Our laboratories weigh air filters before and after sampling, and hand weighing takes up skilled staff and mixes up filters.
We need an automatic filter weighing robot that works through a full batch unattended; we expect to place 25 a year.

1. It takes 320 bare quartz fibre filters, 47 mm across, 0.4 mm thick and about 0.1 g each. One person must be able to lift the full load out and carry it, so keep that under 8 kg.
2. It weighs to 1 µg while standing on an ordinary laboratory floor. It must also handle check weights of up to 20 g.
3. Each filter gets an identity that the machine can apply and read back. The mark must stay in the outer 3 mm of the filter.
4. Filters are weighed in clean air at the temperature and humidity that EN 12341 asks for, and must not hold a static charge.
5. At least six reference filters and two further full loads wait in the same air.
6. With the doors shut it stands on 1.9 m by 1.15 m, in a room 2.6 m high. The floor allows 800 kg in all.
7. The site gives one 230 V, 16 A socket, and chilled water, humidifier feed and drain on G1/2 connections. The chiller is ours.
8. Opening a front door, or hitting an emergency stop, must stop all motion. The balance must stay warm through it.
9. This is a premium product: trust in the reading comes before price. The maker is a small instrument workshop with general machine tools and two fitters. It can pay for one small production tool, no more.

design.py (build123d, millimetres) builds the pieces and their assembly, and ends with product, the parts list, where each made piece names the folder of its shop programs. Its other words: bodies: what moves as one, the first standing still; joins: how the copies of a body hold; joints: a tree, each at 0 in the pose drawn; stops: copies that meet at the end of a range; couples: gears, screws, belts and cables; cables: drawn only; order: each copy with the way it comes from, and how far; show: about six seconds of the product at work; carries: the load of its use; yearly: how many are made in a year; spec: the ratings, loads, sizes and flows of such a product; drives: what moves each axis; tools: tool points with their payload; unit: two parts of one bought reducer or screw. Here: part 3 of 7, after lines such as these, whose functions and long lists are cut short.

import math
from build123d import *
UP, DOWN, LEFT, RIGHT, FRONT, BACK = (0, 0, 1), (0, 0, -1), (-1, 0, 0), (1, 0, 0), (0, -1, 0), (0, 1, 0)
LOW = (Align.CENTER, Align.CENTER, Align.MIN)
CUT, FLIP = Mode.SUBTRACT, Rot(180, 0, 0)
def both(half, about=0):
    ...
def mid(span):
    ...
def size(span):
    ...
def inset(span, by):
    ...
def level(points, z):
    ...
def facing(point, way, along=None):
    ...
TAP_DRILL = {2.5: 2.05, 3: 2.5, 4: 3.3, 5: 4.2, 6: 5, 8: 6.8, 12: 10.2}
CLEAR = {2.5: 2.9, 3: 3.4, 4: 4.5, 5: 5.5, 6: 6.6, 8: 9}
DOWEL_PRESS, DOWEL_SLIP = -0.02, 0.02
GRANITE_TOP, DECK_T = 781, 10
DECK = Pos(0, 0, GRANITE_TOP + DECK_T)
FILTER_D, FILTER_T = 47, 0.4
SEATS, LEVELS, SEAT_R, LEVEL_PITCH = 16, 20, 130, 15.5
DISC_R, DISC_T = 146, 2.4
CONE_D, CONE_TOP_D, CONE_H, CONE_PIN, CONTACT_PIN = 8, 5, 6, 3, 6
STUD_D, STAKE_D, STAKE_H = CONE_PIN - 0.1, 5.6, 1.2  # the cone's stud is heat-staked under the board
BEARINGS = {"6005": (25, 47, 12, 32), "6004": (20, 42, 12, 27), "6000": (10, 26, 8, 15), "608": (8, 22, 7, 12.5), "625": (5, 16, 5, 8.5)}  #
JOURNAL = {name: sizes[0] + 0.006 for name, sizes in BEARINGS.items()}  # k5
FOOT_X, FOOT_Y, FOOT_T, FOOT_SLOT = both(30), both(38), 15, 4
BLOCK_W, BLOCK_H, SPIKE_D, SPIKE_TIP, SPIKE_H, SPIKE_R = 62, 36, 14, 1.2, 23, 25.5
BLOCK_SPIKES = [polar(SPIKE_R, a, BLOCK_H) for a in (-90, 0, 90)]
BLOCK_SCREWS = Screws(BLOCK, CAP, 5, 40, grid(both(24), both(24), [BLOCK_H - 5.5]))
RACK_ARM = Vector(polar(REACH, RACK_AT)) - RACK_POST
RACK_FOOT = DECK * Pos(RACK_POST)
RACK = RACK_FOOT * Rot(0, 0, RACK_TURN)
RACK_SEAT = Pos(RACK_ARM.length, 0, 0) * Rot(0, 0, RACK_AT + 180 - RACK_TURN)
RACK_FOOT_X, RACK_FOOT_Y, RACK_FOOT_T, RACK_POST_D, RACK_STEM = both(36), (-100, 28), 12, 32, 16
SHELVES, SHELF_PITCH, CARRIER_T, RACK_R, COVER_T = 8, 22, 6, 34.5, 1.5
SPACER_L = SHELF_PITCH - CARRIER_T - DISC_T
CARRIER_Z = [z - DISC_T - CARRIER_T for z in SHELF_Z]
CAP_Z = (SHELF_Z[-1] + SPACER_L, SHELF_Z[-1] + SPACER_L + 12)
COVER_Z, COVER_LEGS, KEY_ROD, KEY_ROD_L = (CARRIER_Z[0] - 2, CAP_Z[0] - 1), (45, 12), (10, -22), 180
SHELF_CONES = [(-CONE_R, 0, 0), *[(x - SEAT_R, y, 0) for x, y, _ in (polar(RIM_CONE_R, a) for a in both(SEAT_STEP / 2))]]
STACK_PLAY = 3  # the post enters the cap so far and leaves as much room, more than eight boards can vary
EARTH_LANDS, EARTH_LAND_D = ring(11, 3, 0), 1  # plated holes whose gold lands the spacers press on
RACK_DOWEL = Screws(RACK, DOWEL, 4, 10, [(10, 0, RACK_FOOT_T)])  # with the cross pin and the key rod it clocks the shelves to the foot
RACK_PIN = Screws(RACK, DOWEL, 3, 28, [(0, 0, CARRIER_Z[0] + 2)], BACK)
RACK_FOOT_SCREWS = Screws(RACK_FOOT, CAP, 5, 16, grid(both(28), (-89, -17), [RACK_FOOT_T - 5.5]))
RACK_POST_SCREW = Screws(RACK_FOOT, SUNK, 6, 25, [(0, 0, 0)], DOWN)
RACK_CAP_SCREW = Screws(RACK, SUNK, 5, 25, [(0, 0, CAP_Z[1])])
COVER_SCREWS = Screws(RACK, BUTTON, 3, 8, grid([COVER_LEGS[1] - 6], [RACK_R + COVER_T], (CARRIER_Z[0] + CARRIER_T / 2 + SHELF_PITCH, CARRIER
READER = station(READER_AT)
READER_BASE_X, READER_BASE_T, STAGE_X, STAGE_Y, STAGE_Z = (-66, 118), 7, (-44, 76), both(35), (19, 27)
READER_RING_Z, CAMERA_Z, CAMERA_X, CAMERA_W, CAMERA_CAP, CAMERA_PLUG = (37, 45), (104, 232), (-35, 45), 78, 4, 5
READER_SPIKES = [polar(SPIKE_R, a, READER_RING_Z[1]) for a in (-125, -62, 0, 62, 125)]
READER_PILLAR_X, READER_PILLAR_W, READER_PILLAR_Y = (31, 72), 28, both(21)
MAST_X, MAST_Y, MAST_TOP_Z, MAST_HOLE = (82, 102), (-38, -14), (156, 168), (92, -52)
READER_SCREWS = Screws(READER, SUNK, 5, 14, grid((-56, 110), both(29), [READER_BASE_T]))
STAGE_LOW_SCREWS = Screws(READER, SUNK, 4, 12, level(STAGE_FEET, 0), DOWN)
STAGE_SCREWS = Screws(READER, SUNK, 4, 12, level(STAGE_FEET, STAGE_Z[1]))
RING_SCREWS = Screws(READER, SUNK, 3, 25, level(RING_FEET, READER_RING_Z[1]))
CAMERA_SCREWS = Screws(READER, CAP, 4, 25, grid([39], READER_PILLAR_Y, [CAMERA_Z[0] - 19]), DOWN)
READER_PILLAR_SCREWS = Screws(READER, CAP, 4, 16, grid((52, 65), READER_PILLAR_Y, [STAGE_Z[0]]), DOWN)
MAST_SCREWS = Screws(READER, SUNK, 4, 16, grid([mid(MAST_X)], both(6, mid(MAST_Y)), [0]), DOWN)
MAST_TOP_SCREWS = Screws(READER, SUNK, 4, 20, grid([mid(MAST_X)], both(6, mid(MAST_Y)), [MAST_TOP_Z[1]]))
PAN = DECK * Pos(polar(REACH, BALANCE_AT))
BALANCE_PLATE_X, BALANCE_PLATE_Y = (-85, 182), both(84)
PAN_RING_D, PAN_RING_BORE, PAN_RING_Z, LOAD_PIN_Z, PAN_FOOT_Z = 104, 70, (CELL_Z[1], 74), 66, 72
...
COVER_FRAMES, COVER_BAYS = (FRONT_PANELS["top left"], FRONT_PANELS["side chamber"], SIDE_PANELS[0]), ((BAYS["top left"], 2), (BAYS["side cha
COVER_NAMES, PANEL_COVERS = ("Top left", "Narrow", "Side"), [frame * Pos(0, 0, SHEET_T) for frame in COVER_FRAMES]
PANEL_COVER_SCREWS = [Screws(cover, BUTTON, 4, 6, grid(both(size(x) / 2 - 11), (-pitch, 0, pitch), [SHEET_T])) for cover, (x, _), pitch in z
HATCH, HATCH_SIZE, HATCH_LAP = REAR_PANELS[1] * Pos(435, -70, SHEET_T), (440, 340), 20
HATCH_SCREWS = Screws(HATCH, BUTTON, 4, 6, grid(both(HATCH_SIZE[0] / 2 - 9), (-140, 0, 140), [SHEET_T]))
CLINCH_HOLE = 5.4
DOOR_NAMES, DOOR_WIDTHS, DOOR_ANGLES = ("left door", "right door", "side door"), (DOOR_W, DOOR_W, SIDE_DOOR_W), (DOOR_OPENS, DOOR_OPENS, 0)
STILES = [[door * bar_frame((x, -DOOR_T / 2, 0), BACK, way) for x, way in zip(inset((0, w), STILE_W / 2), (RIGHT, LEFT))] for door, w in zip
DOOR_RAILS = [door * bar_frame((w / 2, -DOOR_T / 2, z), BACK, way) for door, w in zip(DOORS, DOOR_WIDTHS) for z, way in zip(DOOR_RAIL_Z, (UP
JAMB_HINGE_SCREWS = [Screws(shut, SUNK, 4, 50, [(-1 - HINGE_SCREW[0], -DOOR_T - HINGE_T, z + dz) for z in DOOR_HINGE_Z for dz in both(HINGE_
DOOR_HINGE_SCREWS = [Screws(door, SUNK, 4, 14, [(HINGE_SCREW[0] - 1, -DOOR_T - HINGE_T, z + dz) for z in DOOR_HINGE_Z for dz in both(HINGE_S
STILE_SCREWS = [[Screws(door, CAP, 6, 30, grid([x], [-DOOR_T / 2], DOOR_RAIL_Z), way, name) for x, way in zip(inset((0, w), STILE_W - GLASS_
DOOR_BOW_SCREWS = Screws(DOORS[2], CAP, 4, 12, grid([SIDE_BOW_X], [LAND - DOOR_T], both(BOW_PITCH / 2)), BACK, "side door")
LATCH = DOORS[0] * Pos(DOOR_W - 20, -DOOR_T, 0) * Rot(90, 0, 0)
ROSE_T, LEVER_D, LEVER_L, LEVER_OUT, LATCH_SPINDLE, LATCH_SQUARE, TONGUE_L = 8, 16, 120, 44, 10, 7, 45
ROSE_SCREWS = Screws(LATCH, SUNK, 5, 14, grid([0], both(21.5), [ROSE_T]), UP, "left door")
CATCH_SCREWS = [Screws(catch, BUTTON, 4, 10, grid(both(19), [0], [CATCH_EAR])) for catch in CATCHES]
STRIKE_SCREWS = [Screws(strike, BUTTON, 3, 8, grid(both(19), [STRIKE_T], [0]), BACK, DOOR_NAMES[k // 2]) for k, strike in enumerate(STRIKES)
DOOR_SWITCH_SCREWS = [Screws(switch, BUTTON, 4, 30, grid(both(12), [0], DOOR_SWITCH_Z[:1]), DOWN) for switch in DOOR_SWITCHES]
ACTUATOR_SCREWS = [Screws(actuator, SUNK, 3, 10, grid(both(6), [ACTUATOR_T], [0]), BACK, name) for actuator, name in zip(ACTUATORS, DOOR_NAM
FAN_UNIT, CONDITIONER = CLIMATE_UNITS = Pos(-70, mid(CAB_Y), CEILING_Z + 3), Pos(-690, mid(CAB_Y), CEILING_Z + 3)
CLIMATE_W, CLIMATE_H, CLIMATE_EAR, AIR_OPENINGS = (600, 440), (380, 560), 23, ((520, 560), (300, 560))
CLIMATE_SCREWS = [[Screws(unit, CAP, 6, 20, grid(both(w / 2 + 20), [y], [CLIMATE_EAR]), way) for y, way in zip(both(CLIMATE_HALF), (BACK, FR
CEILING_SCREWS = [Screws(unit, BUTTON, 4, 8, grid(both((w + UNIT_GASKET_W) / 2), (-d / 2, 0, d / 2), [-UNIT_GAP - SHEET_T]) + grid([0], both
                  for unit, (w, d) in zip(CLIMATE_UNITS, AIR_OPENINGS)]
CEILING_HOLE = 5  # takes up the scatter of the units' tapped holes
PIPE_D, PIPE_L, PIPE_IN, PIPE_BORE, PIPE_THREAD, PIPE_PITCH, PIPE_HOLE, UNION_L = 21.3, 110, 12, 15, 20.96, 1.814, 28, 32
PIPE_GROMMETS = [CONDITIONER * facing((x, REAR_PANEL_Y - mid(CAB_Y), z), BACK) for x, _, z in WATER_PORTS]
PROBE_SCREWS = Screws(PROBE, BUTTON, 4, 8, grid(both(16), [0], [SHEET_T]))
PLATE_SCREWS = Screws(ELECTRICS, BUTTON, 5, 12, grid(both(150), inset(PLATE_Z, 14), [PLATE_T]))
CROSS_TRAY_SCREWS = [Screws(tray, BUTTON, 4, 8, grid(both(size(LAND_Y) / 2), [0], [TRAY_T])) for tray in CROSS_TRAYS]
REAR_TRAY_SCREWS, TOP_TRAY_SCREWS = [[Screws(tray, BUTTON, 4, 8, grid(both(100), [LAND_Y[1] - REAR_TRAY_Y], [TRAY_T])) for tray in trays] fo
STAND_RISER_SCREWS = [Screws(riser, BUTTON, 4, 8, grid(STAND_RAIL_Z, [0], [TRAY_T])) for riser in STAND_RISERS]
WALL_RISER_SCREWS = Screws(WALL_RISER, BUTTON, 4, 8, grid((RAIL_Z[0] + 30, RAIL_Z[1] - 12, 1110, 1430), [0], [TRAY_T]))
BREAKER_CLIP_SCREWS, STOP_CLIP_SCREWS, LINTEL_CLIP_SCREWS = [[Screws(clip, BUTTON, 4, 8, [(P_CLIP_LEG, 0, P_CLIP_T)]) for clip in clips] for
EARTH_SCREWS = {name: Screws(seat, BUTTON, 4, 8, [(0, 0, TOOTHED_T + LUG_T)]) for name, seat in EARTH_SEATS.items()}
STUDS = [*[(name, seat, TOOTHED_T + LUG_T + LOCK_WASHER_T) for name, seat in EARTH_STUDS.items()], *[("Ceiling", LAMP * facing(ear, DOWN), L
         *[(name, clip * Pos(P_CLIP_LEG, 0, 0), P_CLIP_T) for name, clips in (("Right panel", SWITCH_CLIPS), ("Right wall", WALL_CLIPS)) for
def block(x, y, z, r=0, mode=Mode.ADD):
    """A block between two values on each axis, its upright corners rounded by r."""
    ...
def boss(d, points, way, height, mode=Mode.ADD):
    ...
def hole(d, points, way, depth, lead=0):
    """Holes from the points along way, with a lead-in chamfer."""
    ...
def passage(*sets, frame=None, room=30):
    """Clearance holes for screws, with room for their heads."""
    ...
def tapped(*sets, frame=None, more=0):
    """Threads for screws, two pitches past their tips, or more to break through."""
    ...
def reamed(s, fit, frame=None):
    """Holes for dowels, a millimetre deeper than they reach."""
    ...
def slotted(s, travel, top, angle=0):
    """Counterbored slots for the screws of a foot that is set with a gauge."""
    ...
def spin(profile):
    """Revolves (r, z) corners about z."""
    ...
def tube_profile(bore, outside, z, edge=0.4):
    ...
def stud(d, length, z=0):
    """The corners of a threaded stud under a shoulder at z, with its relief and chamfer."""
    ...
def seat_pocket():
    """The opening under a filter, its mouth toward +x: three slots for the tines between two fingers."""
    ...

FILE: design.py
# ================================================================ centring block, reference rack, reader
def make_centring_block():
    with BuildPart() as body:
        block(both(BLOCK_W / 2), both(BLOCK_W / 2), (0, BLOCK_H), 7)
        hole(4, BLOCK_SPIKES, DOWN, 9)
        passage(BLOCK_SCREWS)
    return body.part


def make_centring_cone():
    with BuildPart() as cone:
        spin([*stud(4, 7), (SPIKE_D / 2, 0), (SPIKE_D / 2, 1), (SPIKE_TIP / 2, SPIKE_H), (0, SPIKE_H)])
    return cone.part


def make_rack_foot():
    with BuildPart() as foot:
        block(RACK_FOOT_X, RACK_FOOT_Y, (0, RACK_FOOT_T), 1)
        slotted(RACK_FOOT_SCREWS, FOOT_SLOT, RACK_FOOT_T, 90)
        passage(RACK_POST_SCREW)
        reamed(RACK_DOWEL, DOWEL_PRESS, RACK_FOOT)
    return foot.part


def make_rack_post():
    r, stem, top = RACK_POST_D / 2, RACK_STEM / 2 - 0.03, CAP_Z[0] + STACK_PLAY
    with BuildPart() as post:
        spin([(0, RACK_FOOT_T), (r - 0.5, RACK_FOOT_T), (r, RACK_FOOT_T + 0.5), (r, CARRIER_Z[0]), (stem, CARRIER_Z[0]), (stem, top - 1), (stem - 1, top), (0, top)])
        tapped(RACK_POST_SCREW, RACK_CAP_SCREW)
        reamed(RACK_DOWEL, DOWEL_SLIP)
        with Locations(RACK_DOWEL.seen_from(RACK)[0] * Pos(0, 0, RACK_DOWEL.length + 1)):
            Cone(1.9, 0, 1.14, align=LOW, mode=CUT)  # the drill's point
        reamed(RACK_PIN, DOWEL_PRESS)
    return post.part


def make_shelf_carrier():
    """A hook that bears the shelf; the fork swings in under it and rises through its bore."""
    with BuildPart() as carrier:
        with BuildSketch():
            with Locations((RACK_ARM.length, 0)):
                Circle(RACK_R)
                Circle(26, mode=CUT)
                Rectangle(2 * RACK_R, RACK_R, align=(Align.CENTER, Align.MIN), mode=CUT)
            Circle(RACK_R)
            Polygon((0, -RACK_R), (RACK_ARM.length, -RACK_R), (RACK_ARM.length - 26, 0), (COVER_LEGS[1], RACK_R), (0, RACK_R), align=None)
            with Locations((RACK_ARM.length, 0)):
                Circle(26, mode=CUT)
            with Locations(*[RACK_SEAT * Pos(p) for p in SHELF_CONES]):  # room for the staked heads
                Circle(STAKE_D / 2 + 0.7, mode=CUT)
        extrude(amount=CARRIER_T)
        hole(RACK_STEM, [(0, 0, 0)], UP, CARRIER_T, 0.3)
        hole(4.2, [(*KEY_ROD, 0)], UP, CARRIER_T)
        with BuildSketch():  # the lowest carrier sits on the post's cross pin
            SlotCenterToCenter(RACK_PIN.length + 2, RACK_PIN.d + DOWEL_SLIP, 90)
        extrude(amount=RACK_PIN.d + 1, mode=CUT)
        tapped(COVER_SCREWS, frame=RACK * Pos(0, 0, CARRIER_Z[-1]))
    return carrier.part


def make_reference_shelf():
    pocket = seat_pocket()
    with BuildPart() as shelf:
        with BuildSketch():
            with Locations(RACK_SEAT):
                Circle(RACK_R - 1)
            with Locations((RACK_ARM.length / 2 - 14, -8)):
                RectangleRounded(RACK_ARM.length + 10, 46, 8)
            with Locations(RACK_SEAT):
                add(pocket, mode=CUT)
            with Locations(RACK_SEAT * Pos(DISC_R - SEAT_R, 0)):
                Rectangle(30, 80, align=(Align.MIN, Align.CENTER), mode=CUT)
            with Locations(*[RACK_SEAT * Pos(p) for p in SHELF_CONES]):
                Circle(CONE_PIN / 2, mode=CUT)
            Circle(RACK_STEM / 2 + 0.1, mode=CUT)
            with Locations(KEY_ROD):
                Circle(2.1, mode=CUT)
            with Locations(*EARTH_LANDS):
                Circle(EARTH_LAND_D / 2, mode=CUT)
        extrude(amount=DISC_T)
    return shelf.part


def make_rack_spacer():
    """Sets the shelves' pitch and earths them."""
    with BuildPart() as spacer:
        spin(tube_profile(RACK_STEM + 0.1, 24, (0, SPACER_L)))
    return spacer.part


def make_rack_cap():
    r = RACK_R + COVER_T
    with BuildPart() as cap:
        with BuildSketch(Plane.XY.offset(CAP_Z[0])):
            with BuildLine():
                ThreePointArc((0, r), (-r, 0), (0, -r))
                Line((0, -r), (RACK_ARM.length - 6, -r))
                ThreePointArc((RACK_ARM.length - 6, -r), (RACK_ARM.length + 20, 0), (RACK_ARM.length - 6, r))
                Line((RACK_ARM.length - 6, r), (0, r))
            make_face()
        extrude(amount=size(CAP_Z))
        hole(4, [(*KEY_ROD, CAP_Z[0])], UP, 7)
        hole(RACK_STEM, [(0, 0, CAP_Z[0])], UP, 2 * STACK_PLAY, 0.3)
        passage(RACK_CAP_SCREW)
    return cap.part


def make_rack_cover():
    with BuildPart() as cover:
        with BuildSketch(Plane.XY.offset(COVER_Z[0])):
            Circle(RACK_R + COVER_T)
            Circle(RACK_R, mode=CUT)
            Rectangle(2 * RACK_R, 3 * RACK_R, align=(Align.MIN, Align.CENTER), mode=CUT)
            for leg, y in zip(COVER_LEGS, both(RACK_R + COVER_T / 2)):
                with Locations((leg / 2, y)):
                    Rectangle(leg, COVER_T)
        extrude(amount=size(COVER_Z))
        with BuildSketch(Plane.XZ):
            with Locations(*[(seat.position.X, seat.position.Z) for seat in COVER_SCREWS.seen_from(RACK)]):
                SlotCenterToCenter(STACK_PLAY / 2, CLEAR[3], 90)
        extrude(amount=-2 * RACK_R, mode=CUT)
    return cover.part


def make_reader_base():
    with BuildPart() as base:
        block(READER_BASE_X, both(38), (0, READER_BASE_T), 1)
        passage(READER_SCREWS, STAGE_LOW_SCREWS, MAST_SCREWS)
    return base.part


def make_reader_stage():
    with BuildPart() as stage:
        block(STAGE_X, STAGE_Y, STAGE_Z, 1)
        passage(STAGE_SCREWS, READER_PILLAR_SCREWS)
        tapped(RING_SCREWS, more=4)
    return stage.part


def make_reader_ring():
    with BuildPart() as plate:
        block((STAGE_X[0] + 4, READER_PILLAR_X[0] - 0.5), STAGE_Y, READER_RING_Z, 1)
        hole(35, [(0, 0, READER_RING_Z[0])], UP, size(READER_RING_Z))
        block((STAGE_X[0], 0), both(12), READER_RING_Z, mode=CUT)  # the fork's way down
        hole(4, READER_SPIKES, DOWN, size(READER_RING_Z))
        passage(RING_SCREWS)
    return plate.part


def make_reader_pillar():
    with BuildPart() as pillar:
        block((READER_PILLAR_X[0] + 2, READER_PILLAR_X[1]), both(READER_PILLAR_W / 2), (STAGE_Z[1], CAMERA_Z[0]))
        passage(CAMERA_SCREWS, frame=READER * Pos(0, READER_PILLAR_Y[1], 0), room=CAMERA_Z[0])
        tapped(READER_PILLAR_SCREWS, frame=READER * Pos(0, READER_PILLAR_Y[1], 0))
    return pillar.part


def make_cable_mast():
    with BuildPart() as mast:
        block(MAST_X, MAST_Y, (READER_BASE_T, MAST_TOP_Z[0]))
        tapped(MAST_SCREWS, MAST_TOP_SCREWS)
    return mast.part


def make_mast_plate():
    with BuildPart() as plate:
        block((62, 120), (-76, -6), MAST_TOP_Z, 6)
        hole(13, [(*MAST_HOLE, MAST_TOP_Z[1])], DOWN, size(MAST_TOP_Z), 0.8)
        passage(MAST_TOP_SCREWS)
    return plate.part


# ================================================================ balance, draft shield, bridge
def make_balance_plate():
    with BuildPart() as plate:
        block(BALANCE_PLATE_X, BALANCE_PLATE_Y, (-DECK_T, 0), 12)
        passage(BALANCE_PLATE_SCREWS)
        tapped(CELL_SCREWS, more=4)
    return plate.part


def make_pan_ring():
    with BuildPart() as collar:
        spin(tube_profile(PAN_RING_BORE, PAN_RING_D, PAN_RING_Z, 1))
        passage(PAN_RING_SCREWS)
    return collar.part


def make_weighing_pan():
    # A swan neck, so that the fork can leave sideways under its two fingers
    high = PAN_TOP - PAN_FOOT_Z
    with BuildPart() as pan:
        with BuildSketch(Plane.XZ):
            with Locations((PAN_BACK - 20, high / 2)):
                RectangleRounded(40, high, PAN_BEND + PAN_T)
                RectangleRounded(40 - 2 * PAN_T, high - 2 * PAN_T, PAN_BEND, mode=CUT)
            with Locations((-PAN_FRONT, 0)):
                Rectangle(30, 3 * high, align=(Align.MAX, Align.CENTER), mode=CUT)
        extrude(amount=PAN_W / 2, both=True)
        block((-PAN_FRONT, PAN_ROOT), both(PAN_GAP / 2), (high - 1, high), mode=CUT)
        passage(PAN_SCREW, room=0)
    return pan.part


def make_pan_stem():
    """It is screwed to the pan on the bench; its flat sets the pan's angle."""
    r, collar, shoulder = STEM_D / 2 - 0.02, STEM_COLLAR / 2, LOAD_PIN_Z - PAN_FOOT_Z
    end = shoulder - STEM_L
    with BuildPart() as stem:
        spin([(0, end), (r - 0.3, end), (r, end + 0.3), (r, shoulder), (collar, shoulder), (collar, 0), (0, 0)])
        block((STEM_FLAT - 0.02, collar), both(collar), (end, shoulder), mode=CUT)
        tapped(PAN_SCREW)
    return stem.part


def make_shield_carrier():
    with BuildPart() as carrier:
        with BuildSketch(Plane.XY.offset(SHIELD_Z[0])) as plan:
            Circle(BELL_D / 2 + 6)
            with Locations((56, 2)):
                RectangleRounded(64, 84, 8)
            fillet([v for v in plan.vertices() if abs(math.hypot(v.X, v.Y) - BELL_D / 2 - 6) < 0.01 and v.X > 0], 7)
        extrude(amount=size(SHIELD_Z))
        hole(BELL_D + 0.2, [(0, 0, SHIELD_Z[0])], UP, size(SHIELD_Z), 0.5)
        hole(BALL_BUSH_SEAT, [(*SHIELD_ROD, SHIELD_Z[0])], UP, size(SHIELD_Z), 0.4)
        hole(10.2, [(*SHIELD_SCREW, SHIELD_Z[0])], UP, size(SHIELD_Z))
        passage(SHIELD_NUT_SCREWS, frame=PAN)
        tapped(SHIELD_EARTH, frame=PAN)
    return carrier.part


def make_shield_rod():
    r, top = SHIELD_ROD_D / 2, BRIDGE_Z[0] + 4
    with BuildPart() as rod:
        spin([(0, SHIELD_ROD_Z), (r - 0.8, SHIELD_ROD_Z), (r, SHIELD_ROD_Z + 0.8), (r, top - 0.4), (r - 0.4, top), (0, top)])
        tapped(SHIELD_ROD_SCREW, frame=PAN * Pos(*SHIELD_ROD, 0))
    return rod.part


def make_bridge_cheek():
    low, top, foot = -DECK_T, BRIDGE_Z[1], CHEEK_FOOT_T - DECK_T
    side = [(CHEEK_FOOT_W / 2, low), (CHEEK_FOOT_W / 2, foot), (CHEEK_WAIST / 2, foot), (CHEEK_W / 2, CHEEK_KNEE), (CHEEK_W / 2, top), (size(BRIDGE_X) / 2 + 0.1, top), (size(BRIDGE_X) / 2 + 0.1, BRIDGE_Z[0])]
    with BuildPart() as cheek:
        with BuildSketch(Plane.XZ) as outline:
            Polygon(*side, *[(-x, z) for x, z in reversed(side)], align=None)
            fillet([v for v in outline.vertices() if abs(v.X) == CHEEK_W / 2 and v.Y == top], CHEEK_R)
            fillet([v for v in outline.vertices() if abs(v.X) == CHEEK_WAIST / 2], 4.5)
            with Locations(*[(x, BRIDGE_Z[0] + 1.5) for x in inset(both(size(BRIDGE_X) / 2 + 0.1), 1.5)]):  # reliefs for the top's square edges
                Circle(2.2, mode=CUT)
        extrude(amount=CHEEK_T / 2, both=True)
        tapped(BRIDGE_SCREWS, frame=CHEEKS[0])
        passage(CHEEK_SCREWS, frame=CHEEKS[0], room=0)
    return cheek.part


def make_bridge_top():
    with BuildPart() as top:
        block(BRIDGE_X, BRIDGE_Y, BRIDGE_Z)
        block(WINDOW_X, WINDOW_Y, BRIDGE_Z, 7, CUT)
        hole(CLEAR[5], [BRIDGE_HOLE], DOWN, size(BRIDGE_Z))
        with Locations(DECK.inverse() * PAN):
            hole(ROD_SOCKET, [(*SHIELD_ROD, BRIDGE_Z[0])], UP, 4, 0.3)
            hole(8, [(*SHIELD_HOME, BRIDGE_Z[0])], UP, size(BRIDGE_Z))
        passage(BRIDGE_SCREWS, SHIELD_MOTOR_SCREWS, SHIELD_ROD_SCREW, frame=DECK)
        tapped(CODER_SCREWS, BRIDGE_EARTH, frame=DECK, more=4)
    return top.part


# ================================================================ coder
def make_coder_base():
    with BuildPart() as base:
        block(CODER_BASE_X, CODER_BASE_Y, CODER_BASE_Z, 6)
        block((-38, 20), both(22), (RECESS_Z, CODER_BASE_Z[1]), 14, CUT)
        block(*[both(STEPPER_W / 2 + MOTOR_SEAT_PLAY)] * 2, (MOTOR_SEAT_Z, RECESS_Z), 2, CUT)
        hole(10, [SHIELD_CABLE], DOWN, size(CODER_BASE_Z))
        hole(CODER_HOLE, CODER_FEET, DOWN, size(CODER_BASE_Z))
        hole(ROD_SOCKET, [(*TAB_ROD, CODER_BASE_Z[1])], DOWN, 4, 0.3)
        passage(UPRIGHT_SCREWS, SUPPORT_SCREWS, STEPPER_SCREWS, TAB_MOTOR_SCREWS, TAB_ROD_SCREW, frame=CODER)
        tapped(CLIP_SCREW, frame=CODER, more=4)
    return base.part

def make_coder_upright():
    with BuildPart() as upright:
        block(UPRIGHT_X, CODER_Y, (CODER_BASE_Z[1], SHELF_PLATE_Z[0]))
        with BuildSketch(Plane.YZ.offset(UPRIGHT_X[0])):
            for y, z in UPRIGHT_WINDOWS:
                with Locations((mid(y), mid(z))):
                    RectangleRounded(size(y), size(z), 5)
        extrude(amount=size(UPRIGHT_X), mode=CUT)
        hole(8, [(UPRIGHT_X[1], 0, HOME_Z)], LEFT, size(UPRIGHT_X))
        hole(3, [(UPRIGHT_X[1], y, z) for y, z in BOX_POSTS], LEFT, size(UPRIGHT_X))
        passage(GUARD_SCREWS, HEAD_PLATE_SCREWS)
        tapped(UPRIGHT_SCREWS, SHELF_PLATE_SCREWS, frame=CODER)
        tapped(SOCKET_SCREW, SADDLE_SCREWS, frame=CODER, more=4)
        reamed(TAB_STOPS, DOWEL_PRESS)
    return upright.part


def make_die_support():
    with BuildPart() as support:
        block(SUPPORT_X, SUPPORT_Y, (CODER_BASE_Z[1], DIE_Z[0]))
        hole(BANJO_THREAD, [SUCTION_PORT], BACK, size(SUPPORT_Y))
        passage(CHUTE_SCREWS)
        tapped(SUPPORT_SCREWS, DIE_SCREWS)
    return support.part


def make_chute():
    """Bears the die's nose and leads the cuttings to the suction port."""
    with BuildPart() as chute:
        block(both(14, SUCTION_PORT[0]), (SUPPORT_Y[1], DIE_Y[1] - 0.5), CHUTE_Z)
        hole(4.2, [(PUNCH_X, PUNCH_Y, CHUTE_Z[1])], DOWN, CHUTE_Z[1] - SUCTION_Z + 4)
        with Locations(facing((PUNCH_X, PUNCH_Y, SUCTION_Z - 4), DOWN)):
            Cone(2.1, 0, 1.26, align=LOW, mode=CUT)  # the drill's point
        hole(3.5, [(PUNCH_X, SUPPORT_Y[1], SUCTION_Z)], BACK, PUNCH_Y - SUPPORT_Y[1])
        tapped(CHUTE_SCREWS)
    return chute.part


def make_die(stock=0):
    """It is not hardened, so its five seats stay where one set-up has reamed them. stock: what is left on both faces for grinding."""
    low, high = inset(DIE_Z, -stock)
    with BuildPart() as die:
        block(DIE_X, DIE_Y, (low, high))
        for d, points in ((DIE_BUTTON_D, [(PUNCH_X, PUNCH_Y)]), (GUIDE_PIN_D, GUIDE_PINS), (STRIPPER_DOWELS.d, STRIPPER_PINS)):
            hole(d + DOWEL_PRESS, level(points, high), DOWN, high - low, 0.3 + stock)
        passage(DIE_SCREWS)
    return die.part


def make_stripper():
    roof = STRIPPER_Z[0] + THROAT
    with BuildPart() as stripper:
        block(DIE_X, (-52, DIE_Y[1]), STRIPPER_Z)
        block(DIE_X, (-FILTER_D / 2 - 2, DIE_Y[1]), (STRIPPER_Z[0], roof), mode=CUT)
        chamfer(stripper.edges().filter_by(Axis.X).group_by(Axis.Y)[-1].sort_by(Axis.Z)[0], THROAT_LEAD)
        hole(PUNCH_D + 0.2, [(PUNCH_X, PUNCH_Y, STRIPPER_Z[1])], DOWN, size(STRIPPER_Z))
        hole(STRIPPER_DOWELS.d + DOWEL_SLIP, level(STRIPPER_PINS, STRIPPER_Z[0]), UP, size(STRIPPER_Z), 0.3)
        passage(DIE_SCREWS)
    return stripper.part


def make_punch_block():
    with BuildPart() as ram:
        block(DIE_X, DIE_Y, RAM_Z)
        block(both(4, PUNCH_X), both(10, DIE_Y[0]), (RAM_Z[0], RAM_Z[0] + 5), 3, CUT)
        hole(RAM_BUSH_D, level(GUIDE_PINS, RAM_Z[0]), UP, size(RAM_Z), 0.4)
        hole(PUNCH_SHANK - 0.03, [(PUNCH_X, PUNCH_Y, RAM_Z[0])], UP, size(RAM_Z), 0.3)
        tapped(YOKE_SCREWS)
    return ram.part


def make_punch(stock=0):
    """Its tip stands in the stripper; the collar bears on the punch block. stock: what is left on its end for grinding."""
    tip, shank, low = PUNCH_D / 2 - PUNCH_CLEARANCE, PUNCH_SHANK / 2, PUNCH_TIP - stock
    with BuildPart() as punch:
        spin([(0, low), (tip, low), (tip, RAM_Z[0] - 0.4), (shank + 0.4, RAM_Z[0] - 0.4), (shank + 0.4, RAM_Z[0]), (shank, RAM_Z[0]),
              (shank, RAM_Z[0] + 9.6), (shank - 0.3, RAM_Z[0] + 10), (0, RAM_Z[0] + 10)])
    return punch.part


def make_punch_yoke():
    with BuildPart() as yoke:
        block(both(5.5, PUNCH_X), both(16, PLUNGER_Y), (RAM_Z[1], RAM_Z[1] + 4))
        block(both(5.5, PUNCH_X), both(6, PLUNGER_Y), (RAM_Z[1], YOKE_TOP))
        hole(5, [(PUNCH_X, PLUNGER_Y, YOKE_TOP)], DOWN, YOKE_TOP - RAM_Z[1])
        passage(YOKE_SCREWS)
    return yoke.part


def make_punch_rod():
    with BuildPart() as rod:
        spin([*stud(5, 9, YOKE_TOP), (4.5, YOKE_TOP), (4.5, PUNCH_ROD_TOP), (0, PUNCH_ROD_TOP)])
        hole(5, [(0, 0, PUNCH_ROD_TOP)], DOWN, 12)
    return rod.part


def make_bearing_tab():
    """It slides on the rod and carries the centring pins."""
    right, inside = UPRIGHT_X[0] - 1, [(-17, -16), (11, 32)]
    with BuildPart() as tab:
        with BuildSketch(Plane.XY.offset(TAB_Z[0])) as plan:
            Polygon((TAB_LEFT, -24), (-17, -24), inside[0], (right, -16), (right, 43), (11, 43), inside[1], (TAB_LEFT, 32), align=None)
            fillet([v for v in plan.vertices() if (v.X, v.Y) in inside], 4.5)
        extrude(amount=size(TAB_Z))
        with BuildSketch(Plane.XY.offset(TAB_Z[1])):
            SlotOverall(TAB_BUSH_L, TAB_BUSH[1], TAB_SLOT_AT)
        extrude(amount=-TAB_BUSH[2], mode=CUT)
        hole(TAB_BUSH[0] + 2, [(0, 0, TAB_Z[1])], DOWN, size(TAB_Z))
        hole(BALL_BUSH_SEAT, [(*TAB_ROD, TAB_Z[1])], DOWN, size(TAB_Z), 0.3)
        hole(10.2, [(*TAB_SCREW, TAB_Z[1])], DOWN, size(TAB_Z))
        hole(4, CENTRE_PINS, DOWN, size(TAB_Z))
        passage(TAB_NUT_SCREWS, frame=CODER)
    return tab.part


def make_tab_bush():
    bore, outside, length = TAB_BUSH
    with BuildPart() as bush:
        with BuildSketch():
            SlotOverall(TAB_BUSH_L + TAB_BUSH_PRESS, outside + TAB_BUSH_PRESS)
            SlotCenterToCenter(2 * TAB_FLOAT, bore + 1.5 * TAB_BUSH_PRESS, mode=CUT)  # it closes as the bush is pressed in
        extrude(amount=length)
    return bush.part


def make_centring_pin():
    r, top = CENTRE_PIN_D / 2, DIE_Z[0] - TAB_Z[1]
    with BuildPart() as pin:
        spin([*stud(4, 7), (r, 0), (r, top - CENTRE_PIN_NOSE), (r - CENTRE_PIN_NOSE * math.tan(math.radians(CENTRE_PIN_TAPER)), top), (0, top)])
        fillet(pin.edges().sort_by(Axis.Z)[-1], 1.8)
    return pin.part


def make_guard_tab():
    with BuildPart() as guard:
        block((GUARD_LEFT, UPRIGHT_X[0]), (-12, 32), GUARD_Z)
        hole(PAD_D + 8, [(0, 0, GUARD_Z[0])], UP, size(GUARD_Z))
        tapped(GUARD_SCREWS)
    return guard.part


def make_coder_spindle():
    (low, high), journal, seat = TURNER_Z, TAB_BUSH[0] / 2 - 0.015, TURNER_SHOULDER
    with BuildPart() as spindle:
        spin([(0, low), (6.6, low), (7, low + 0.4), (7, seat), (journal, seat), (journal, high - 0.4), (journal - 0.4, high), (0, high)])
        hole(STEPPER_SHAFT, [(0, 0, low)], UP, MOTOR_SEAT_Z + STEPPER_L + STEPPER_SHAFT_L - low, 0.3)
        block((5, 8), both(7), both(5, HOME_Z), mode=CUT)  # flat that the home switch sees
        block((journal - 0.5, 4), both(4), (high - 6, high), mode=CUT)  # flat that drives the table
        tapped(TURNER_GRUB, CODER_TABLE_SCREW)
    return spindle.part


def make_coder_table():
    """Two pads that fit between the tines, on a swan neck that lets the fork leave sideways."""
    top, seat = DIE_Z[1], TURNER_Z[1]
    with BuildPart() as table:
        with BuildSketch(Plane.XY.offset(top - 3)):
            with Locations((-8, 0)):
                Rectangle(26, 18, align=(Align.MIN, Align.CENTER))
                Rectangle(20.5, 7, align=(Align.MIN, Align.CENTER), mode=CUT)
            Circle(17, mode=Mode.INTERSECT)
        extrude(amount=3)
        block((12.5, 16), both(5.5), (seat - 1, top - 3))
        block((0, 16), both(5.5), (seat - 1, seat + 3))
        boss(12, [(0, 0, seat - TABLE_HUB)], UP, TABLE_HUB + 3)
        with BuildSketch(Plane.XY.offset(seat - TABLE_HUB)):
            Circle(3.1)
            with Locations((2.6, 0)):
                Rectangle(2, 8, align=(Align.MIN, Align.CENTER), mode=CUT)
        extrude(amount=TABLE_HUB, mode=CUT)
        passage(CODER_TABLE_SCREW, room=0)
    return table.part


def make_head_plate():
    with BuildPart() as plate:
        with BuildSketch(Plane.XY.offset(HEAD_PLATE_Z[0])) as plan:
            Polygon((CODER_LEFT, -30), (25, -30), (25, CODER_Y[0]), (UPRIGHT_X[0], CODER_Y[0]), (UPRIGHT_X[0], CODER_Y[1]), (CODER_LEFT, CODER_Y[1]), align=None)
            fillet([v for v in plan.vertices() if (v.X, v.Y) == (25, -30)], 4.5)
        extrude(amount=size(HEAD_PLATE_Z))
        hole(HOLD_ROD_D, [(0, 0, HEAD_PLATE_Z[0])], UP, size(HEAD_PLATE_Z), 0.4)
        hole(4, [(*HOLD_PIN, HEAD_PLATE_Z[1])], DOWN, size(HEAD_PLATE_Z))
        hole(5, NOZZLES[:1], UP, size(HEAD_PLATE_Z))
        hole(5, NOZZLES[1:], UP, NOZZLE_STUD + 1.5)
        hole(5, [AIR_PORT], BACK, 7)
        hole(3.2, [AIR_PORT], BACK, NOZZLES[1][1] - AIR_PORT[1])
        passage(PILLAR_LOW_SCREWS, ROD_GUIDE_SCREWS)
        tapped(HEAD_PLATE_SCREWS)
    return plate.part


def make_rod_guide():
    with BuildPart() as guide:
        block(both(ROD_GUIDE_W / 2), both(ROD_GUIDE_W / 2), ROD_GUIDE_Z, 1)
        hole(HOLD_ROD_D, [(0, 0, ROD_GUIDE_Z[0])], UP, size(ROD_GUIDE_Z), 0.4)
        tapped(ROD_GUIDE_SCREWS)
    return guide.part


def make_hold_down_rod():
    r, journal, top = HOLD_ROD_D / 2 - 0.03, JOURNAL["625"] / 2, CROSSHEAD_Z[0]
    low = PAD_Z[1] - BEARINGS["625"][2]
    with BuildPart() as rod:
        spin([(0, low), (journal - 0.3, low), (journal, low + 0.3), (journal, PAD_Z[1]), (r, PAD_Z[1]), (r, top - 0.4), (r - 0.4, top), (0, top)])
        hole(5, [(0, 0, top)], DOWN, 10)
    return rod.part


def make_crosshead():
    with BuildPart() as crosshead:
        block((HOLD_PIN[0] - 6, 8), (-7, HOLD_PIN[1] + 6), CROSSHEAD_Z, 2)
        hole(CLEAR[5], [(0, 0, CROSSHEAD_Z[0])], UP, size(CROSSHEAD_Z))
        hole(GUIDE_PIN_D + 0.2, [(*HOLD_PIN, CROSSHEAD_Z[0])], UP, size(CROSSHEAD_Z), 0.3)
    return crosshead.part


def make_hold_down_pad():
    (low, high), (_, seat, width, _), r = PAD_Z, BEARINGS["625"], PAD_D / 2
    with BuildPart() as pad:
        spin([(0, low), (r - 1, low), (r, low + 1), (r, high - 0.5), (r - 0.5, high), (seat / 2 + 0.4, high), (seat / 2 - 0.04, high - 0.4),
              (seat / 2 - 0.04, high - width), (6, high - width), (6, high - width - 1), (0, high - width - 1)])
    return pad.part


def make_shelf_plate():
    with BuildPart() as plate:
        block((UPRIGHT_X[0], BOX_X[0] - 2), CODER_Y, SHELF_PLATE_Z)
        passage(SHELF_PLATE_SCREWS, SIDE_PLATE_SCREWS)
    return plate.part


def make_side_plate():
    with BuildPart() as plate:
        block(SIDE_PLATE_X, CODER_Y, (SHELF_PLATE_Z[1], TOP_PLATE_Z[0]))
        hole(GROMMET_HOLE, [(SIDE_PLATE_X[0], *LOOM_HOLE)], RIGHT, size(SIDE_PLATE_X), 0.8)
        tapped(SIDE_PLATE_SCREWS, TOP_PLATE_SCREWS)
        passage(PUMP_SCREWS, frame=CODER)
    return plate.part


def make_top_plate():
    with BuildPart() as plate:
        block((CODER_LEFT, SIDE_PLATE_X[1]), CODER_Y, TOP_PLATE_Z)
        hole(22, [(PUNCH_X, PLUNGER_Y, TOP_PLATE_Z[0])], UP, size(TOP_PLATE_Z))
        hole(16, [(0, 0, TOP_PLATE_Z[0])], UP, size(TOP_PLATE_Z))
        hole(CLEAR[2.5], TOP_PLATE_HOLES, DOWN, size(TOP_PLATE_Z))
        passage(TOP_PLATE_SCREWS, PILLAR_TOP_SCREWS, PUNCH_COIL_SCREWS, HOLD_COIL_SCREWS, frame=CODER)
    return plate.part


def channel(plane, width, depth, length, t=BOX_T):
    """A sheet bent to a U, its web on the plane's y axis and its legs toward +x."""
    with BuildSketch(plane) as section:
        with Locations((depth, 0)):
            RectangleRounded(2 * depth, width, 2 * t)
            RectangleRounded(2 * (depth - t), width - 2 * t, t, mode=CUT)
            Rectangle(2 * depth, 2 * width, align=(Align.MIN, Align.CENTER), mode=CUT)
    extrude(section.sketch, length / 2, both=True)


def make_box_base():
    with BuildPart() as tray:
        channel(Plane((BOX_X[0], mid(BOX_Y), mid(BOX_Z)), x_dir=RIGHT, z_dir=FRONT), size(BOX_Z), size(BOX_X) - BOX_T - 0.3, size(BOX_Y) - 4 * BOX_T)
        hole(CLEAR[3], [(BOX_X[0], y, z) for y, z in BOX_POSTS], RIGHT, BOX_T)
        hole(GROMMET_HOLE, BOX_GROMMETS, UP, BOX_T)
        passage(SCREEN_SCREWS)
    return tray.part


def make_box_cover():
    with BuildPart() as cover:
        channel(Plane((BOX_X[1], mid(BOX_Y), mid(BOX_Z)), x_dir=LEFT, z_dir=UP), size(BOX_Y), size(BOX_X), size(BOX_Z))
        passage(BOX_SCREWS)
    return cover.part


def make_coder_board():
    # Drives both steppers, both solenoids and the pump from inside the box
    with BuildPart() as board:
        block(both(BOARD_SIZE[0] / 2), both(BOARD_SIZE[1] / 2), (0, BOARD_T), 3)
        hole(3.2, [(y - mid(BOX_Y), z - mid(BOX_Z), 0) for y, z in BOX_POSTS], UP, BOARD_T)
    return board.part


# ================================================================ stand and cabinet
def square_tube(length):
    with BuildSketch() as section:
        RectangleRounded(LEG_W, LEG_W, 2 * LEG_WALL)
        RectangleRounded(LEG_W - 2 * LEG_WALL, LEG_W - 2 * LEG_WALL, LEG_WALL, mode=CUT)
    extrude(section.sketch, length)


def make_stand_leg():
    with BuildPart() as leg:
        square_tube(size(LEG_Z))
    return leg.part


def stand_tube(span, *screws, frame=None):
    with BuildPart() as rail:
        square_tube(size(span) - LEG_W)
        hole(4.2, [(0, -LEG_W / 2, LEG_W)], BACK, LEG_WALL)  # vent for welding
        tapped(*screws, frame=frame)
    return rail.part


def make_stand_rail():
    return stand_tube(LEG_X, STAND_RISER_SCREWS[0], frame=STAND_RAILS[0])


def make_rear_stand_rail():
    return stand_tube(LEG_X, STAND_RISER_SCREWS[1], EARTH_SCREWS["Stand"], frame=STAND_RAILS[2])


def make_stand_cross_rail():
    return stand_tube(LEG_Y)


def make_stand_plate(thread=12):
    with BuildPart() as plate:
        block(both(LEG_W / 2 + 10), both(LEG_W / 2 + 10), (0, LEG_PLATE_T), 6)
        hole(thread, [(0, 0, 0)], UP, LEG_PLATE_T)
    return plate.part


def make_damper_plate():
    return make_stand_plate(DAMPER_THREAD)


def hollow_section(w, h, grooves, webs, ports, port_d):
    """An extrusion: grooves and webs are (x span, y span), and each screw port has a wall round it."""
    with BuildSketch() as section:
        RectangleRounded(w, h, 2)
        Rectangle(w - 2 * BAR_WALL, h - 2 * BAR_WALL, mode=CUT)
        for x, y in [(inset(x, -BAR_WALL), inset(y, -BAR_WALL)) for x, y in grooves] + webs:
            with Locations((mid(x), mid(y))):
                Rectangle(size(x), size(y))
        with Locations(*ports):
            Circle(port_d / 2 + BAR_WALL)
        RectangleRounded(w, h, 2, mode=Mode.INTERSECT)
        for x, y in grooves:
            with Locations((mid(x), mid(y))):
                Rectangle(size(x), size(y), mode=CUT)
            with Locations((max(x, key=abs), mid(y)) if size(x) > size(y) else (mid(x), max(y, key=abs))):  # lead-in at the mouth
                RegularPolygon(min(size(x), size(y)) / 2 + GROOVE_LEAD, 4, mode=CUT)
        with Locations(*ports):
            Circle(TAP_DRILL[port_d] / 2, mode=CUT)
    return section.sketch


def bar_section(h=BAR):
    groove, inner, ports = both(GROOVE_W / 2, GROOVE_AT), both(BAR / 2 - 1), PORTS if h == BAR else [0]
    grooves = [(groove, (h / 2 - GROOVE_DEEP, h / 2)), (groove, (-h / 2, GROOVE_DEEP - h / 2))]
    webs = [(inner, both(BAR_WALL / 2, port)) for port in ports]
    if h == BAR:
        grooves.append(((BAR / 2 - GROOVE_DEEP, BAR / 2), both(GROOVE_W / 2, INNER_GROOVE_AT)))
        webs.append(((BAR / 2 - GROOVE_DEEP - BAR_WALL, BAR / 2), (INNER_GROOVE_AT + GROOVE_W, PORTS[1])))
        # Lands give screws their length of thread in the inner, outer, upper and lower walls
        webs += [((BAR / 2 - 10, BAR / 2), (PORTS[0], -4)), ((BAR / 2 - LAND, BAR / 2), (-32, PORTS[0])), ((BAR / 2 - LAND, BAR / 2), (PORTS[1], BAR / 2)),
                 ((-BAR / 2, LAND - BAR / 2), (PORTS[0], -6)), *[((GROOVE_AT + 2, LAND_AT + 6), y) for y in ((-BAR / 2, LAND - BAR / 2), (BAR / 2 - LAND, BAR / 2))]]
    return hollow_section(BAR, h, grooves, webs, [(0, port) for port in ports], 8)


def post_section():
    deep, groove = (BAR / 2 - GROOVE_DEEP, BAR / 2), both(GROOVE_W / 2, GROOVE_AT)
    webs = [web for p in POST_PORTS for out in [sorted((p, math.copysign(BAR / 2 - 1, p)))] for web in ((out, both(BAR_WALL / 2, p)), (both(BAR_WALL / 2, p), out))]
    webs.append(((8, 19), (-BAR / 2, LAND - BAR / 2)))  # a land for the side door's hinges
    return hollow_section(BAR, BAR, [(deep, groove), (groove, deep)], webs, [(p, p) for p in POST_PORTS], 6)


def door_section():
    glass = (both(GLASS_T / 2 + GASKET_T), (STILE_W / 2 - GLASS_GROOVE, STILE_W / 2))
    land = ((-DOOR_T / 2, LAND - DOOR_T / 2), (-24, -8))  # for the screws of hinges and handle
    inner_land = ((DOOR_T / 2 - 5, DOOR_T / 2), both(10))  # for those of strikes and actuators
    return hollow_section(DOOR_T, STILE_W, [glass], [(both(DOOR_T / 2 - 1), both(BAR_WALL / 2)), land, inner_land], [(0, 0)], 6)


def profile(section, length, ports, d, thread):
    """A length of extrusion about the origin along x, its ports tapped at both ends."""
    extrude(Plane.YZ * section, length / 2, both=True)
    for x, way in zip(both(length / 2), (RIGHT, LEFT)):
        hole(d, [(x, *port) for port in ports], way, thread)


def frame_bar(length, frame, through=(), into=(), h=BAR):
    with BuildPart() as bar:
        profile(bar_section(h), length, [(0, port) for port in (PORTS if h == BAR else [0])], 8, 28)
        passage(*through, frame=frame, room=BAR)
        tapped(*into, frame=frame)
    return bar.part


def make_bottom_rail():
    return frame_bar(size(CLEAR_X), FRONT_RAILS[0], [LOW_MULLION_SCREWS], CROSS_TRAY_SCREWS)


def make_sill_rail():
    return frame_bar(size(CLEAR_X), FRONT_RAILS[1], (MULLION_SPIGOTS, JAMB_SCREWS[0]), CATCH_SCREWS + EDGE_BEARER_SCREWS)


def make_lintel_rail():
    return frame_bar(size(CLEAR_X), FRONT_RAILS[2], (JAMB_SCREWS[1], TOP_MULLION_SCREWS[0]), [unit[0] for unit in CLIMATE_SCREWS] + DOOR_SWITCH_SCREWS + CATCH_SCREWS + LINTEL_CLIP_SCREWS)


def make_top_rail():
    return frame_bar(size(CLEAR_X), FRONT_RAILS[3], TOP_MULLION_SCREWS[1:], [ROOF_SCREWS])


def make_rear_bottom_rail():
    return frame_bar(size(CLEAR_X), REAR_RAILS[0], into=[PLATE_SCREWS, EARTH_SCREWS["Frame"], WALL_RISER_SCREWS, *CROSS_TRAY_SCREWS, *REAR_TRAY_SCREWS])


def make_rear_sill_rail():
    return frame_bar(size(CLEAR_X), REAR_RAILS[1], REAR_MULLION_SCREWS[:1], [PLATE_SCREWS, WALL_RISER_SCREWS, *EDGE_BEARER_SCREWS])


def make_rear_lintel_rail():
    return frame_bar(size(CLEAR_X), REAR_RAILS[2], REAR_MULLION_SCREWS[1:], [unit[1] for unit in CLIMATE_SCREWS] + TOP_TRAY_SCREWS)


def make_rear_top_rail():
    return frame_bar(size(CLEAR_X), REAR_RAILS[3], into=[ROOF_SCREWS])


def make_side_rail():
    return frame_bar(size(CLEAR_Y), SIDE_RAILS[0])


def make_side_sill_rail():
    return frame_bar(size(CLEAR_Y), SIDE_RAILS[1], into=CATCH_SCREWS + CROSS_BEARER_SCREWS)


def make_side_lintel_rail():
    return frame_bar(size(CLEAR_Y), SIDE_RAILS[2], into=CATCH_SCREWS)


def make_low_mullion():
    return frame_bar(size(TIERS[0]), LOW_MULLIONS[0], into=STOP_CLIP_SCREWS)


def make_top_mullion():
    return frame_bar(size(TIERS[2]), TOP_MULLION, h=NARROW_BAR)


def make_jamb():
    return frame_bar(size(TIERS[1]), JAMBS[0], into=JAMB_HINGE_SCREWS[:1])


def make_left_rear_mullion():
    return frame_bar(size(TIERS[1]), REAR_MULLIONS[0], into=LINER_SCREWS)


def make_right_rear_mullion():
    return frame_bar(size(TIERS[1]), REAR_MULLIONS[1], into=[*LINER_SCREWS, WALL_RISER_SCREWS])


def make_middle_rear_mullion():
    return frame_bar(size(TIERS[1]), REAR_MULLIONS[2], into=LINER_SCREWS)


def make_corner_post(hinges=()):
    with BuildPart() as post:
        extrude(Plane.XY.offset(POST_Z[0]) * post_section(), size(POST_Z))
        passage(REAR_RAIL_SCREWS[0], SIDE_RAIL_SCREWS[1], frame=POSTS[3], room=BAR)
        tapped(END_PLATE_SCREWS[3], END_PLATE_SCREWS[7], *hinges, frame=POSTS[3])
    return post.part


def make_hinge_post():
    return make_corner_post(JAMB_HINGE_SCREWS[2:])


def make_end_plate():
    """Its middle hole takes a foot, or a lifting eye."""
    with BuildPart() as plate:
        block(both(BAR / 2), both(BAR / 2), (0, END_PLATE_T), 2)
        hole(12, [(0, 0, 0)], UP, END_PLATE_T)
        passage(END_PLATE_SCREWS[0])
    return plate.part


def door_stile(frame, *through, into=(), latch=False):
    with BuildPart() as stile:
        extrude(Plane.YZ * door_section(), DOOR_H / 2, both=True)
        passage(*through, frame=frame, room=STILE_W)
        tapped(*into, frame=frame)
        if latch:
            with Locations(frame.inverse() * LATCH):
                hole(LATCH_SPINDLE + 0.5, [(0, 0, 0)], DOWN, DOOR_T)
    return stile.part


def make_hinge_stile():
    return door_stile(STILES[0][0], STILE_SCREWS[0][0], into=DOOR_HINGE_SCREWS[:1])


def make_latch_stile():
    return door_stile(STILES[0][1], STILE_SCREWS[0][1], into=[ROSE_SCREWS, ACTUATOR_SCREWS[0]], latch=True)


def make_meeting_stile():
    return door_stile(STILES[1][1], STILE_SCREWS[1][1], into=ACTUATOR_SCREWS[1:])


def make_handle_stile():
    return door_stile(STILES[2][1], STILE_SCREWS[2][1], DOOR_BOW_SCREWS)


def make_door_rail(k=0):
    with BuildPart() as rail:
        profile(door_section(), DOOR_WIDTHS[k // 2] - 2 * STILE_W, [(0, 0)], 6, 20)
        tapped(STRIKE_SCREWS[k], frame=DOOR_RAILS[k])
    return rail.part


def make_opposite_door_rail():
    return make_door_rail(2)


def make_side_door_rail():
    return make_door_rail(4)


def make_side_door_top_rail():
    return make_door_rail(5)


def panel(x, tier):
    """A sheet that stands in the grooves round its bay."""
    block(both(size(x) / 2 + PANEL_IN), both(size(TIERS[tier]) / 2 + PANEL_IN), (0, SHEET_T))


def clinch_holes(s, frame):
    hole(CLINCH_HOLE, level([tuple(place.position) for place in s.seen_from(frame)], 0), UP, SHEET_T)


def stud_holes(name, frame):
    for seat in [frame.inverse() * seat for sheet, seat, _ in STUDS if sheet == name]:
        hole(4, [(seat.position.X, seat.position.Y, 0)], UP, SHEET_T)

def service_opening(k, bay):
    w, h = LEAF_SIZES[k]
    centre = (FRONT_PANELS[bay].inverse() * LEAVES[k]).position
    block(both(w / 2 - 20, centre.X), both(h / 2 - 20, centre.Y), (0, SHEET_T), 5, CUT)
    clinch_holes(LEAF_SCREWS[k], FRONT_PANELS[bay])
    stud_holes(f"{bay.capitalize()} panel", FRONT_PANELS[bay])


def plain_panel(x, tier):
    with BuildPart() as sheet:
        panel(x, tier)
    return sheet.part


def make_left_panel():
    with BuildPart() as sheet:
        panel(BAYS["left"], 0)
        service_opening(0, "left")
        passage(TRANSOM_SCREWS["left"])
    return sheet.part


def make_middle_panel():
    with BuildPart() as sheet:
        panel(BAYS["middle"], 0)
        service_opening(1, "middle")
        passage(TRANSOM_SCREWS["middle"])
        hole(M22_HOLE, [(*STOP_AT, 0)], UP, SHEET_T)
    return sheet.part


def make_left_transom(bay="left"):
    with BuildPart() as bar:
        block(both(size(BAYS[bay]) / 2 - 1), TRANSOM_Y, (SHEET_T, SHEET_T + TRANSOM_T))
        tapped(TRANSOM_SCREWS[bay])
    return bar.part


def make_middle_transom():
    return make_left_transom("middle")


def make_right_panel():
    with BuildPart() as sheet:
        panel(BAYS["right"], 0)
        hole(42, [(*SWITCH_AT, 0)], UP, SHEET_T)
        clinch_holes(SWITCH_SCREWS, FRONT_PANELS["right"])
        stud_holes("Right panel", FRONT_PANELS["right"])
    return sheet.part


def make_narrow_panel():
    return plain_panel(BAYS["side chamber"], 1)


def make_rear_left_panel():
    return plain_panel(REAR_BAYS[1], 1)


def make_rear_right_panel():
    return plain_panel(REAR_BAYS[2], 1)


def make_top_left_frame(k=0):
    x, tier = COVER_BAYS[k]
    with BuildPart() as frame:
        panel(x, tier)
        block(both(size(x) / 2 - 25), both(size(TIERS[tier]) / 2 - 25), (0, SHEET_T), 5, CUT)
        clinch_holes(PANEL_COVER_SCREWS[k], COVER_FRAMES[k])
        stud_holes(f"{COVER_NAMES[k]} frame", COVER_FRAMES[k])
    return frame.part


def make_narrow_frame():
    return make_top_left_frame(1)


def make_side_frame():
    return make_top_left_frame(2)


def make_top_left_cover(k=0):
    x, tier = COVER_BAYS[k]
    with BuildPart() as cover:
        block(both(size(x) / 2 - 1), both(size(TIERS[tier]) / 2 - 1), (0, SHEET_T), 2)
        passage(PANEL_COVER_SCREWS[k])
        stud_holes(f"{COVER_NAMES[k]} cover", PANEL_COVERS[k])
    return cover.part


def make_narrow_cover():
    return make_top_left_cover(1)


def make_side_cover():
    return make_top_left_cover(2)


def make_top_right_panel():
    with BuildPart() as sheet:
        panel(BAYS["top right"], 2)
        service_opening(2, "top right")
    return sheet.part


def make_rear_panel():
    with BuildPart() as sheet:
        panel(CLEAR_X, 0)
        hole(M20_HOLE, [(*GLAND_AT, 0)], UP, SHEET_T)
        hole(M22_HOLE, [(*DATA_AT, 0)], UP, SHEET_T)
        hole(CLEAR[3], HANGING_HOLES, UP, SHEET_T)
        stud_holes("Rear panel", REAR_PANELS[0])
        with BuildSketch():
            with Locations(VENTS_AT):
                with GridLocations(*SLOT_PITCH, 6, 8):
                    SlotOverall(SLOT_L, SLOT_W)
        extrude(amount=SHEET_T, mode=CUT)
    return sheet.part


def make_top_rear_panel():
    seen = REAR_PANELS[1].inverse()
    with BuildPart() as sheet:
        panel(CLEAR_X, 2)
        hole(PIPE_HOLE, [(seen * grommet).position for grommet in PIPE_GROMMETS], UP, SHEET_T)
        block(*[both(side / 2 - HATCH_LAP, at) for side, at in zip(HATCH_SIZE, (seen * HATCH).position)], (0, SHEET_T), 5, CUT)
        clinch_holes(HATCH_SCREWS, REAR_PANELS[1])
        stud_holes("Top rear panel", REAR_PANELS[1])
    return sheet.part


def make_hatch_cover():
    with BuildPart() as cover:
        block(*[both(side / 2) for side in HATCH_SIZE], (0, SHEET_T), 3)
        passage(HATCH_SCREWS)
        stud_holes("Hatch cover", HATCH)
    return cover.part


def make_side_panel(tier=0, name="Side panel", frame=SIDE_PANELS[1]):
    with BuildPart() as sheet:
        panel(CLEAR_Y, tier)
        stud_holes(name, frame)
    return sheet.part


def make_chamber_side_panel():
    return make_side_panel(1, "Chamber side panel", RIGHT_PANEL)


def make_service_door(k=0):
    w, h = LEAF_SIZES[k]
    with BuildPart() as leaf:
        block(both(w / 2), both(h / 2), (0, SHEET_T), 3)
        passage(LEAF_SCREWS[k], LOCK_SCREWS[k], frame=LEAVES[k])
        stud_holes(LEAF_NAMES[k], LEAVES[k])
        with BuildSketch():
            with Locations(CAM_LOCK_AT[k]):
                Circle(CAM_LOCK_D / 2 + 0.2)
                Rectangle(2 * CAM_LOCK_D, CAM_LOCK_FLATS + 0.4, mode=Mode.INTERSECT)
        extrude(amount=SHEET_T, mode=CUT)
    return leaf.part


def make_top_service_door():
    return make_service_door(2)


def notched(x, y, inner_x, inner_y, t=SHEET_T):
    """A sheet with its four corners cut away."""
    block(x, inner_y, (0, t))
    block(inner_x, y, (0, t))


def make_roof():
    with BuildPart() as roof:
        notched(inset(CAB_X, 10), inset(CAB_Y, 10), inset(CLEAR_X, 0.5), inset(CLEAR_Y, 0.5))
        passage(ROOF_SCREWS, frame=ROOF)
        stud_holes("Roof", ROOF)
    return roof.part


def make_ceiling():
    with BuildPart() as ceiling:
        notched(inset(CLEAR_X, -PANEL_IN), inset(CLEAR_Y, -PANEL_IN), inset(CLEAR_X, 0.5), inset(CLEAR_Y, 0.5))
        for unit, (w, d) in zip(CLIMATE_UNITS, AIR_OPENINGS):
            block(both(w / 2, unit.position.X), both(d / 2, unit.position.Y), (0, SHEET_T), 10, CUT)
        hole(M20_HOLE, CEILING_GLANDS, DOWN, SHEET_T)
        hole(CEILING_HOLE, [place.position for s in CEILING_SCREWS for place in s.seen_from(CEILING)], UP, SHEET_T)
        passage(PROBE_SCREWS, frame=CEILING)
        stud_holes("Ceiling", CEILING)
    return ceiling.part


def make_side_floor():
    right = WALL_X[0] - SHEET_T
    with BuildPart() as floor:
        notched((CLEAR_X[0] - PANEL_IN, right), inset(CLEAR_Y, -PANEL_IN), (CLEAR_X[0] + 0.5, right), inset(CLEAR_Y, 0.5))
        stud_holes("Side floor", SIDE_FLOOR)
    return floor.part
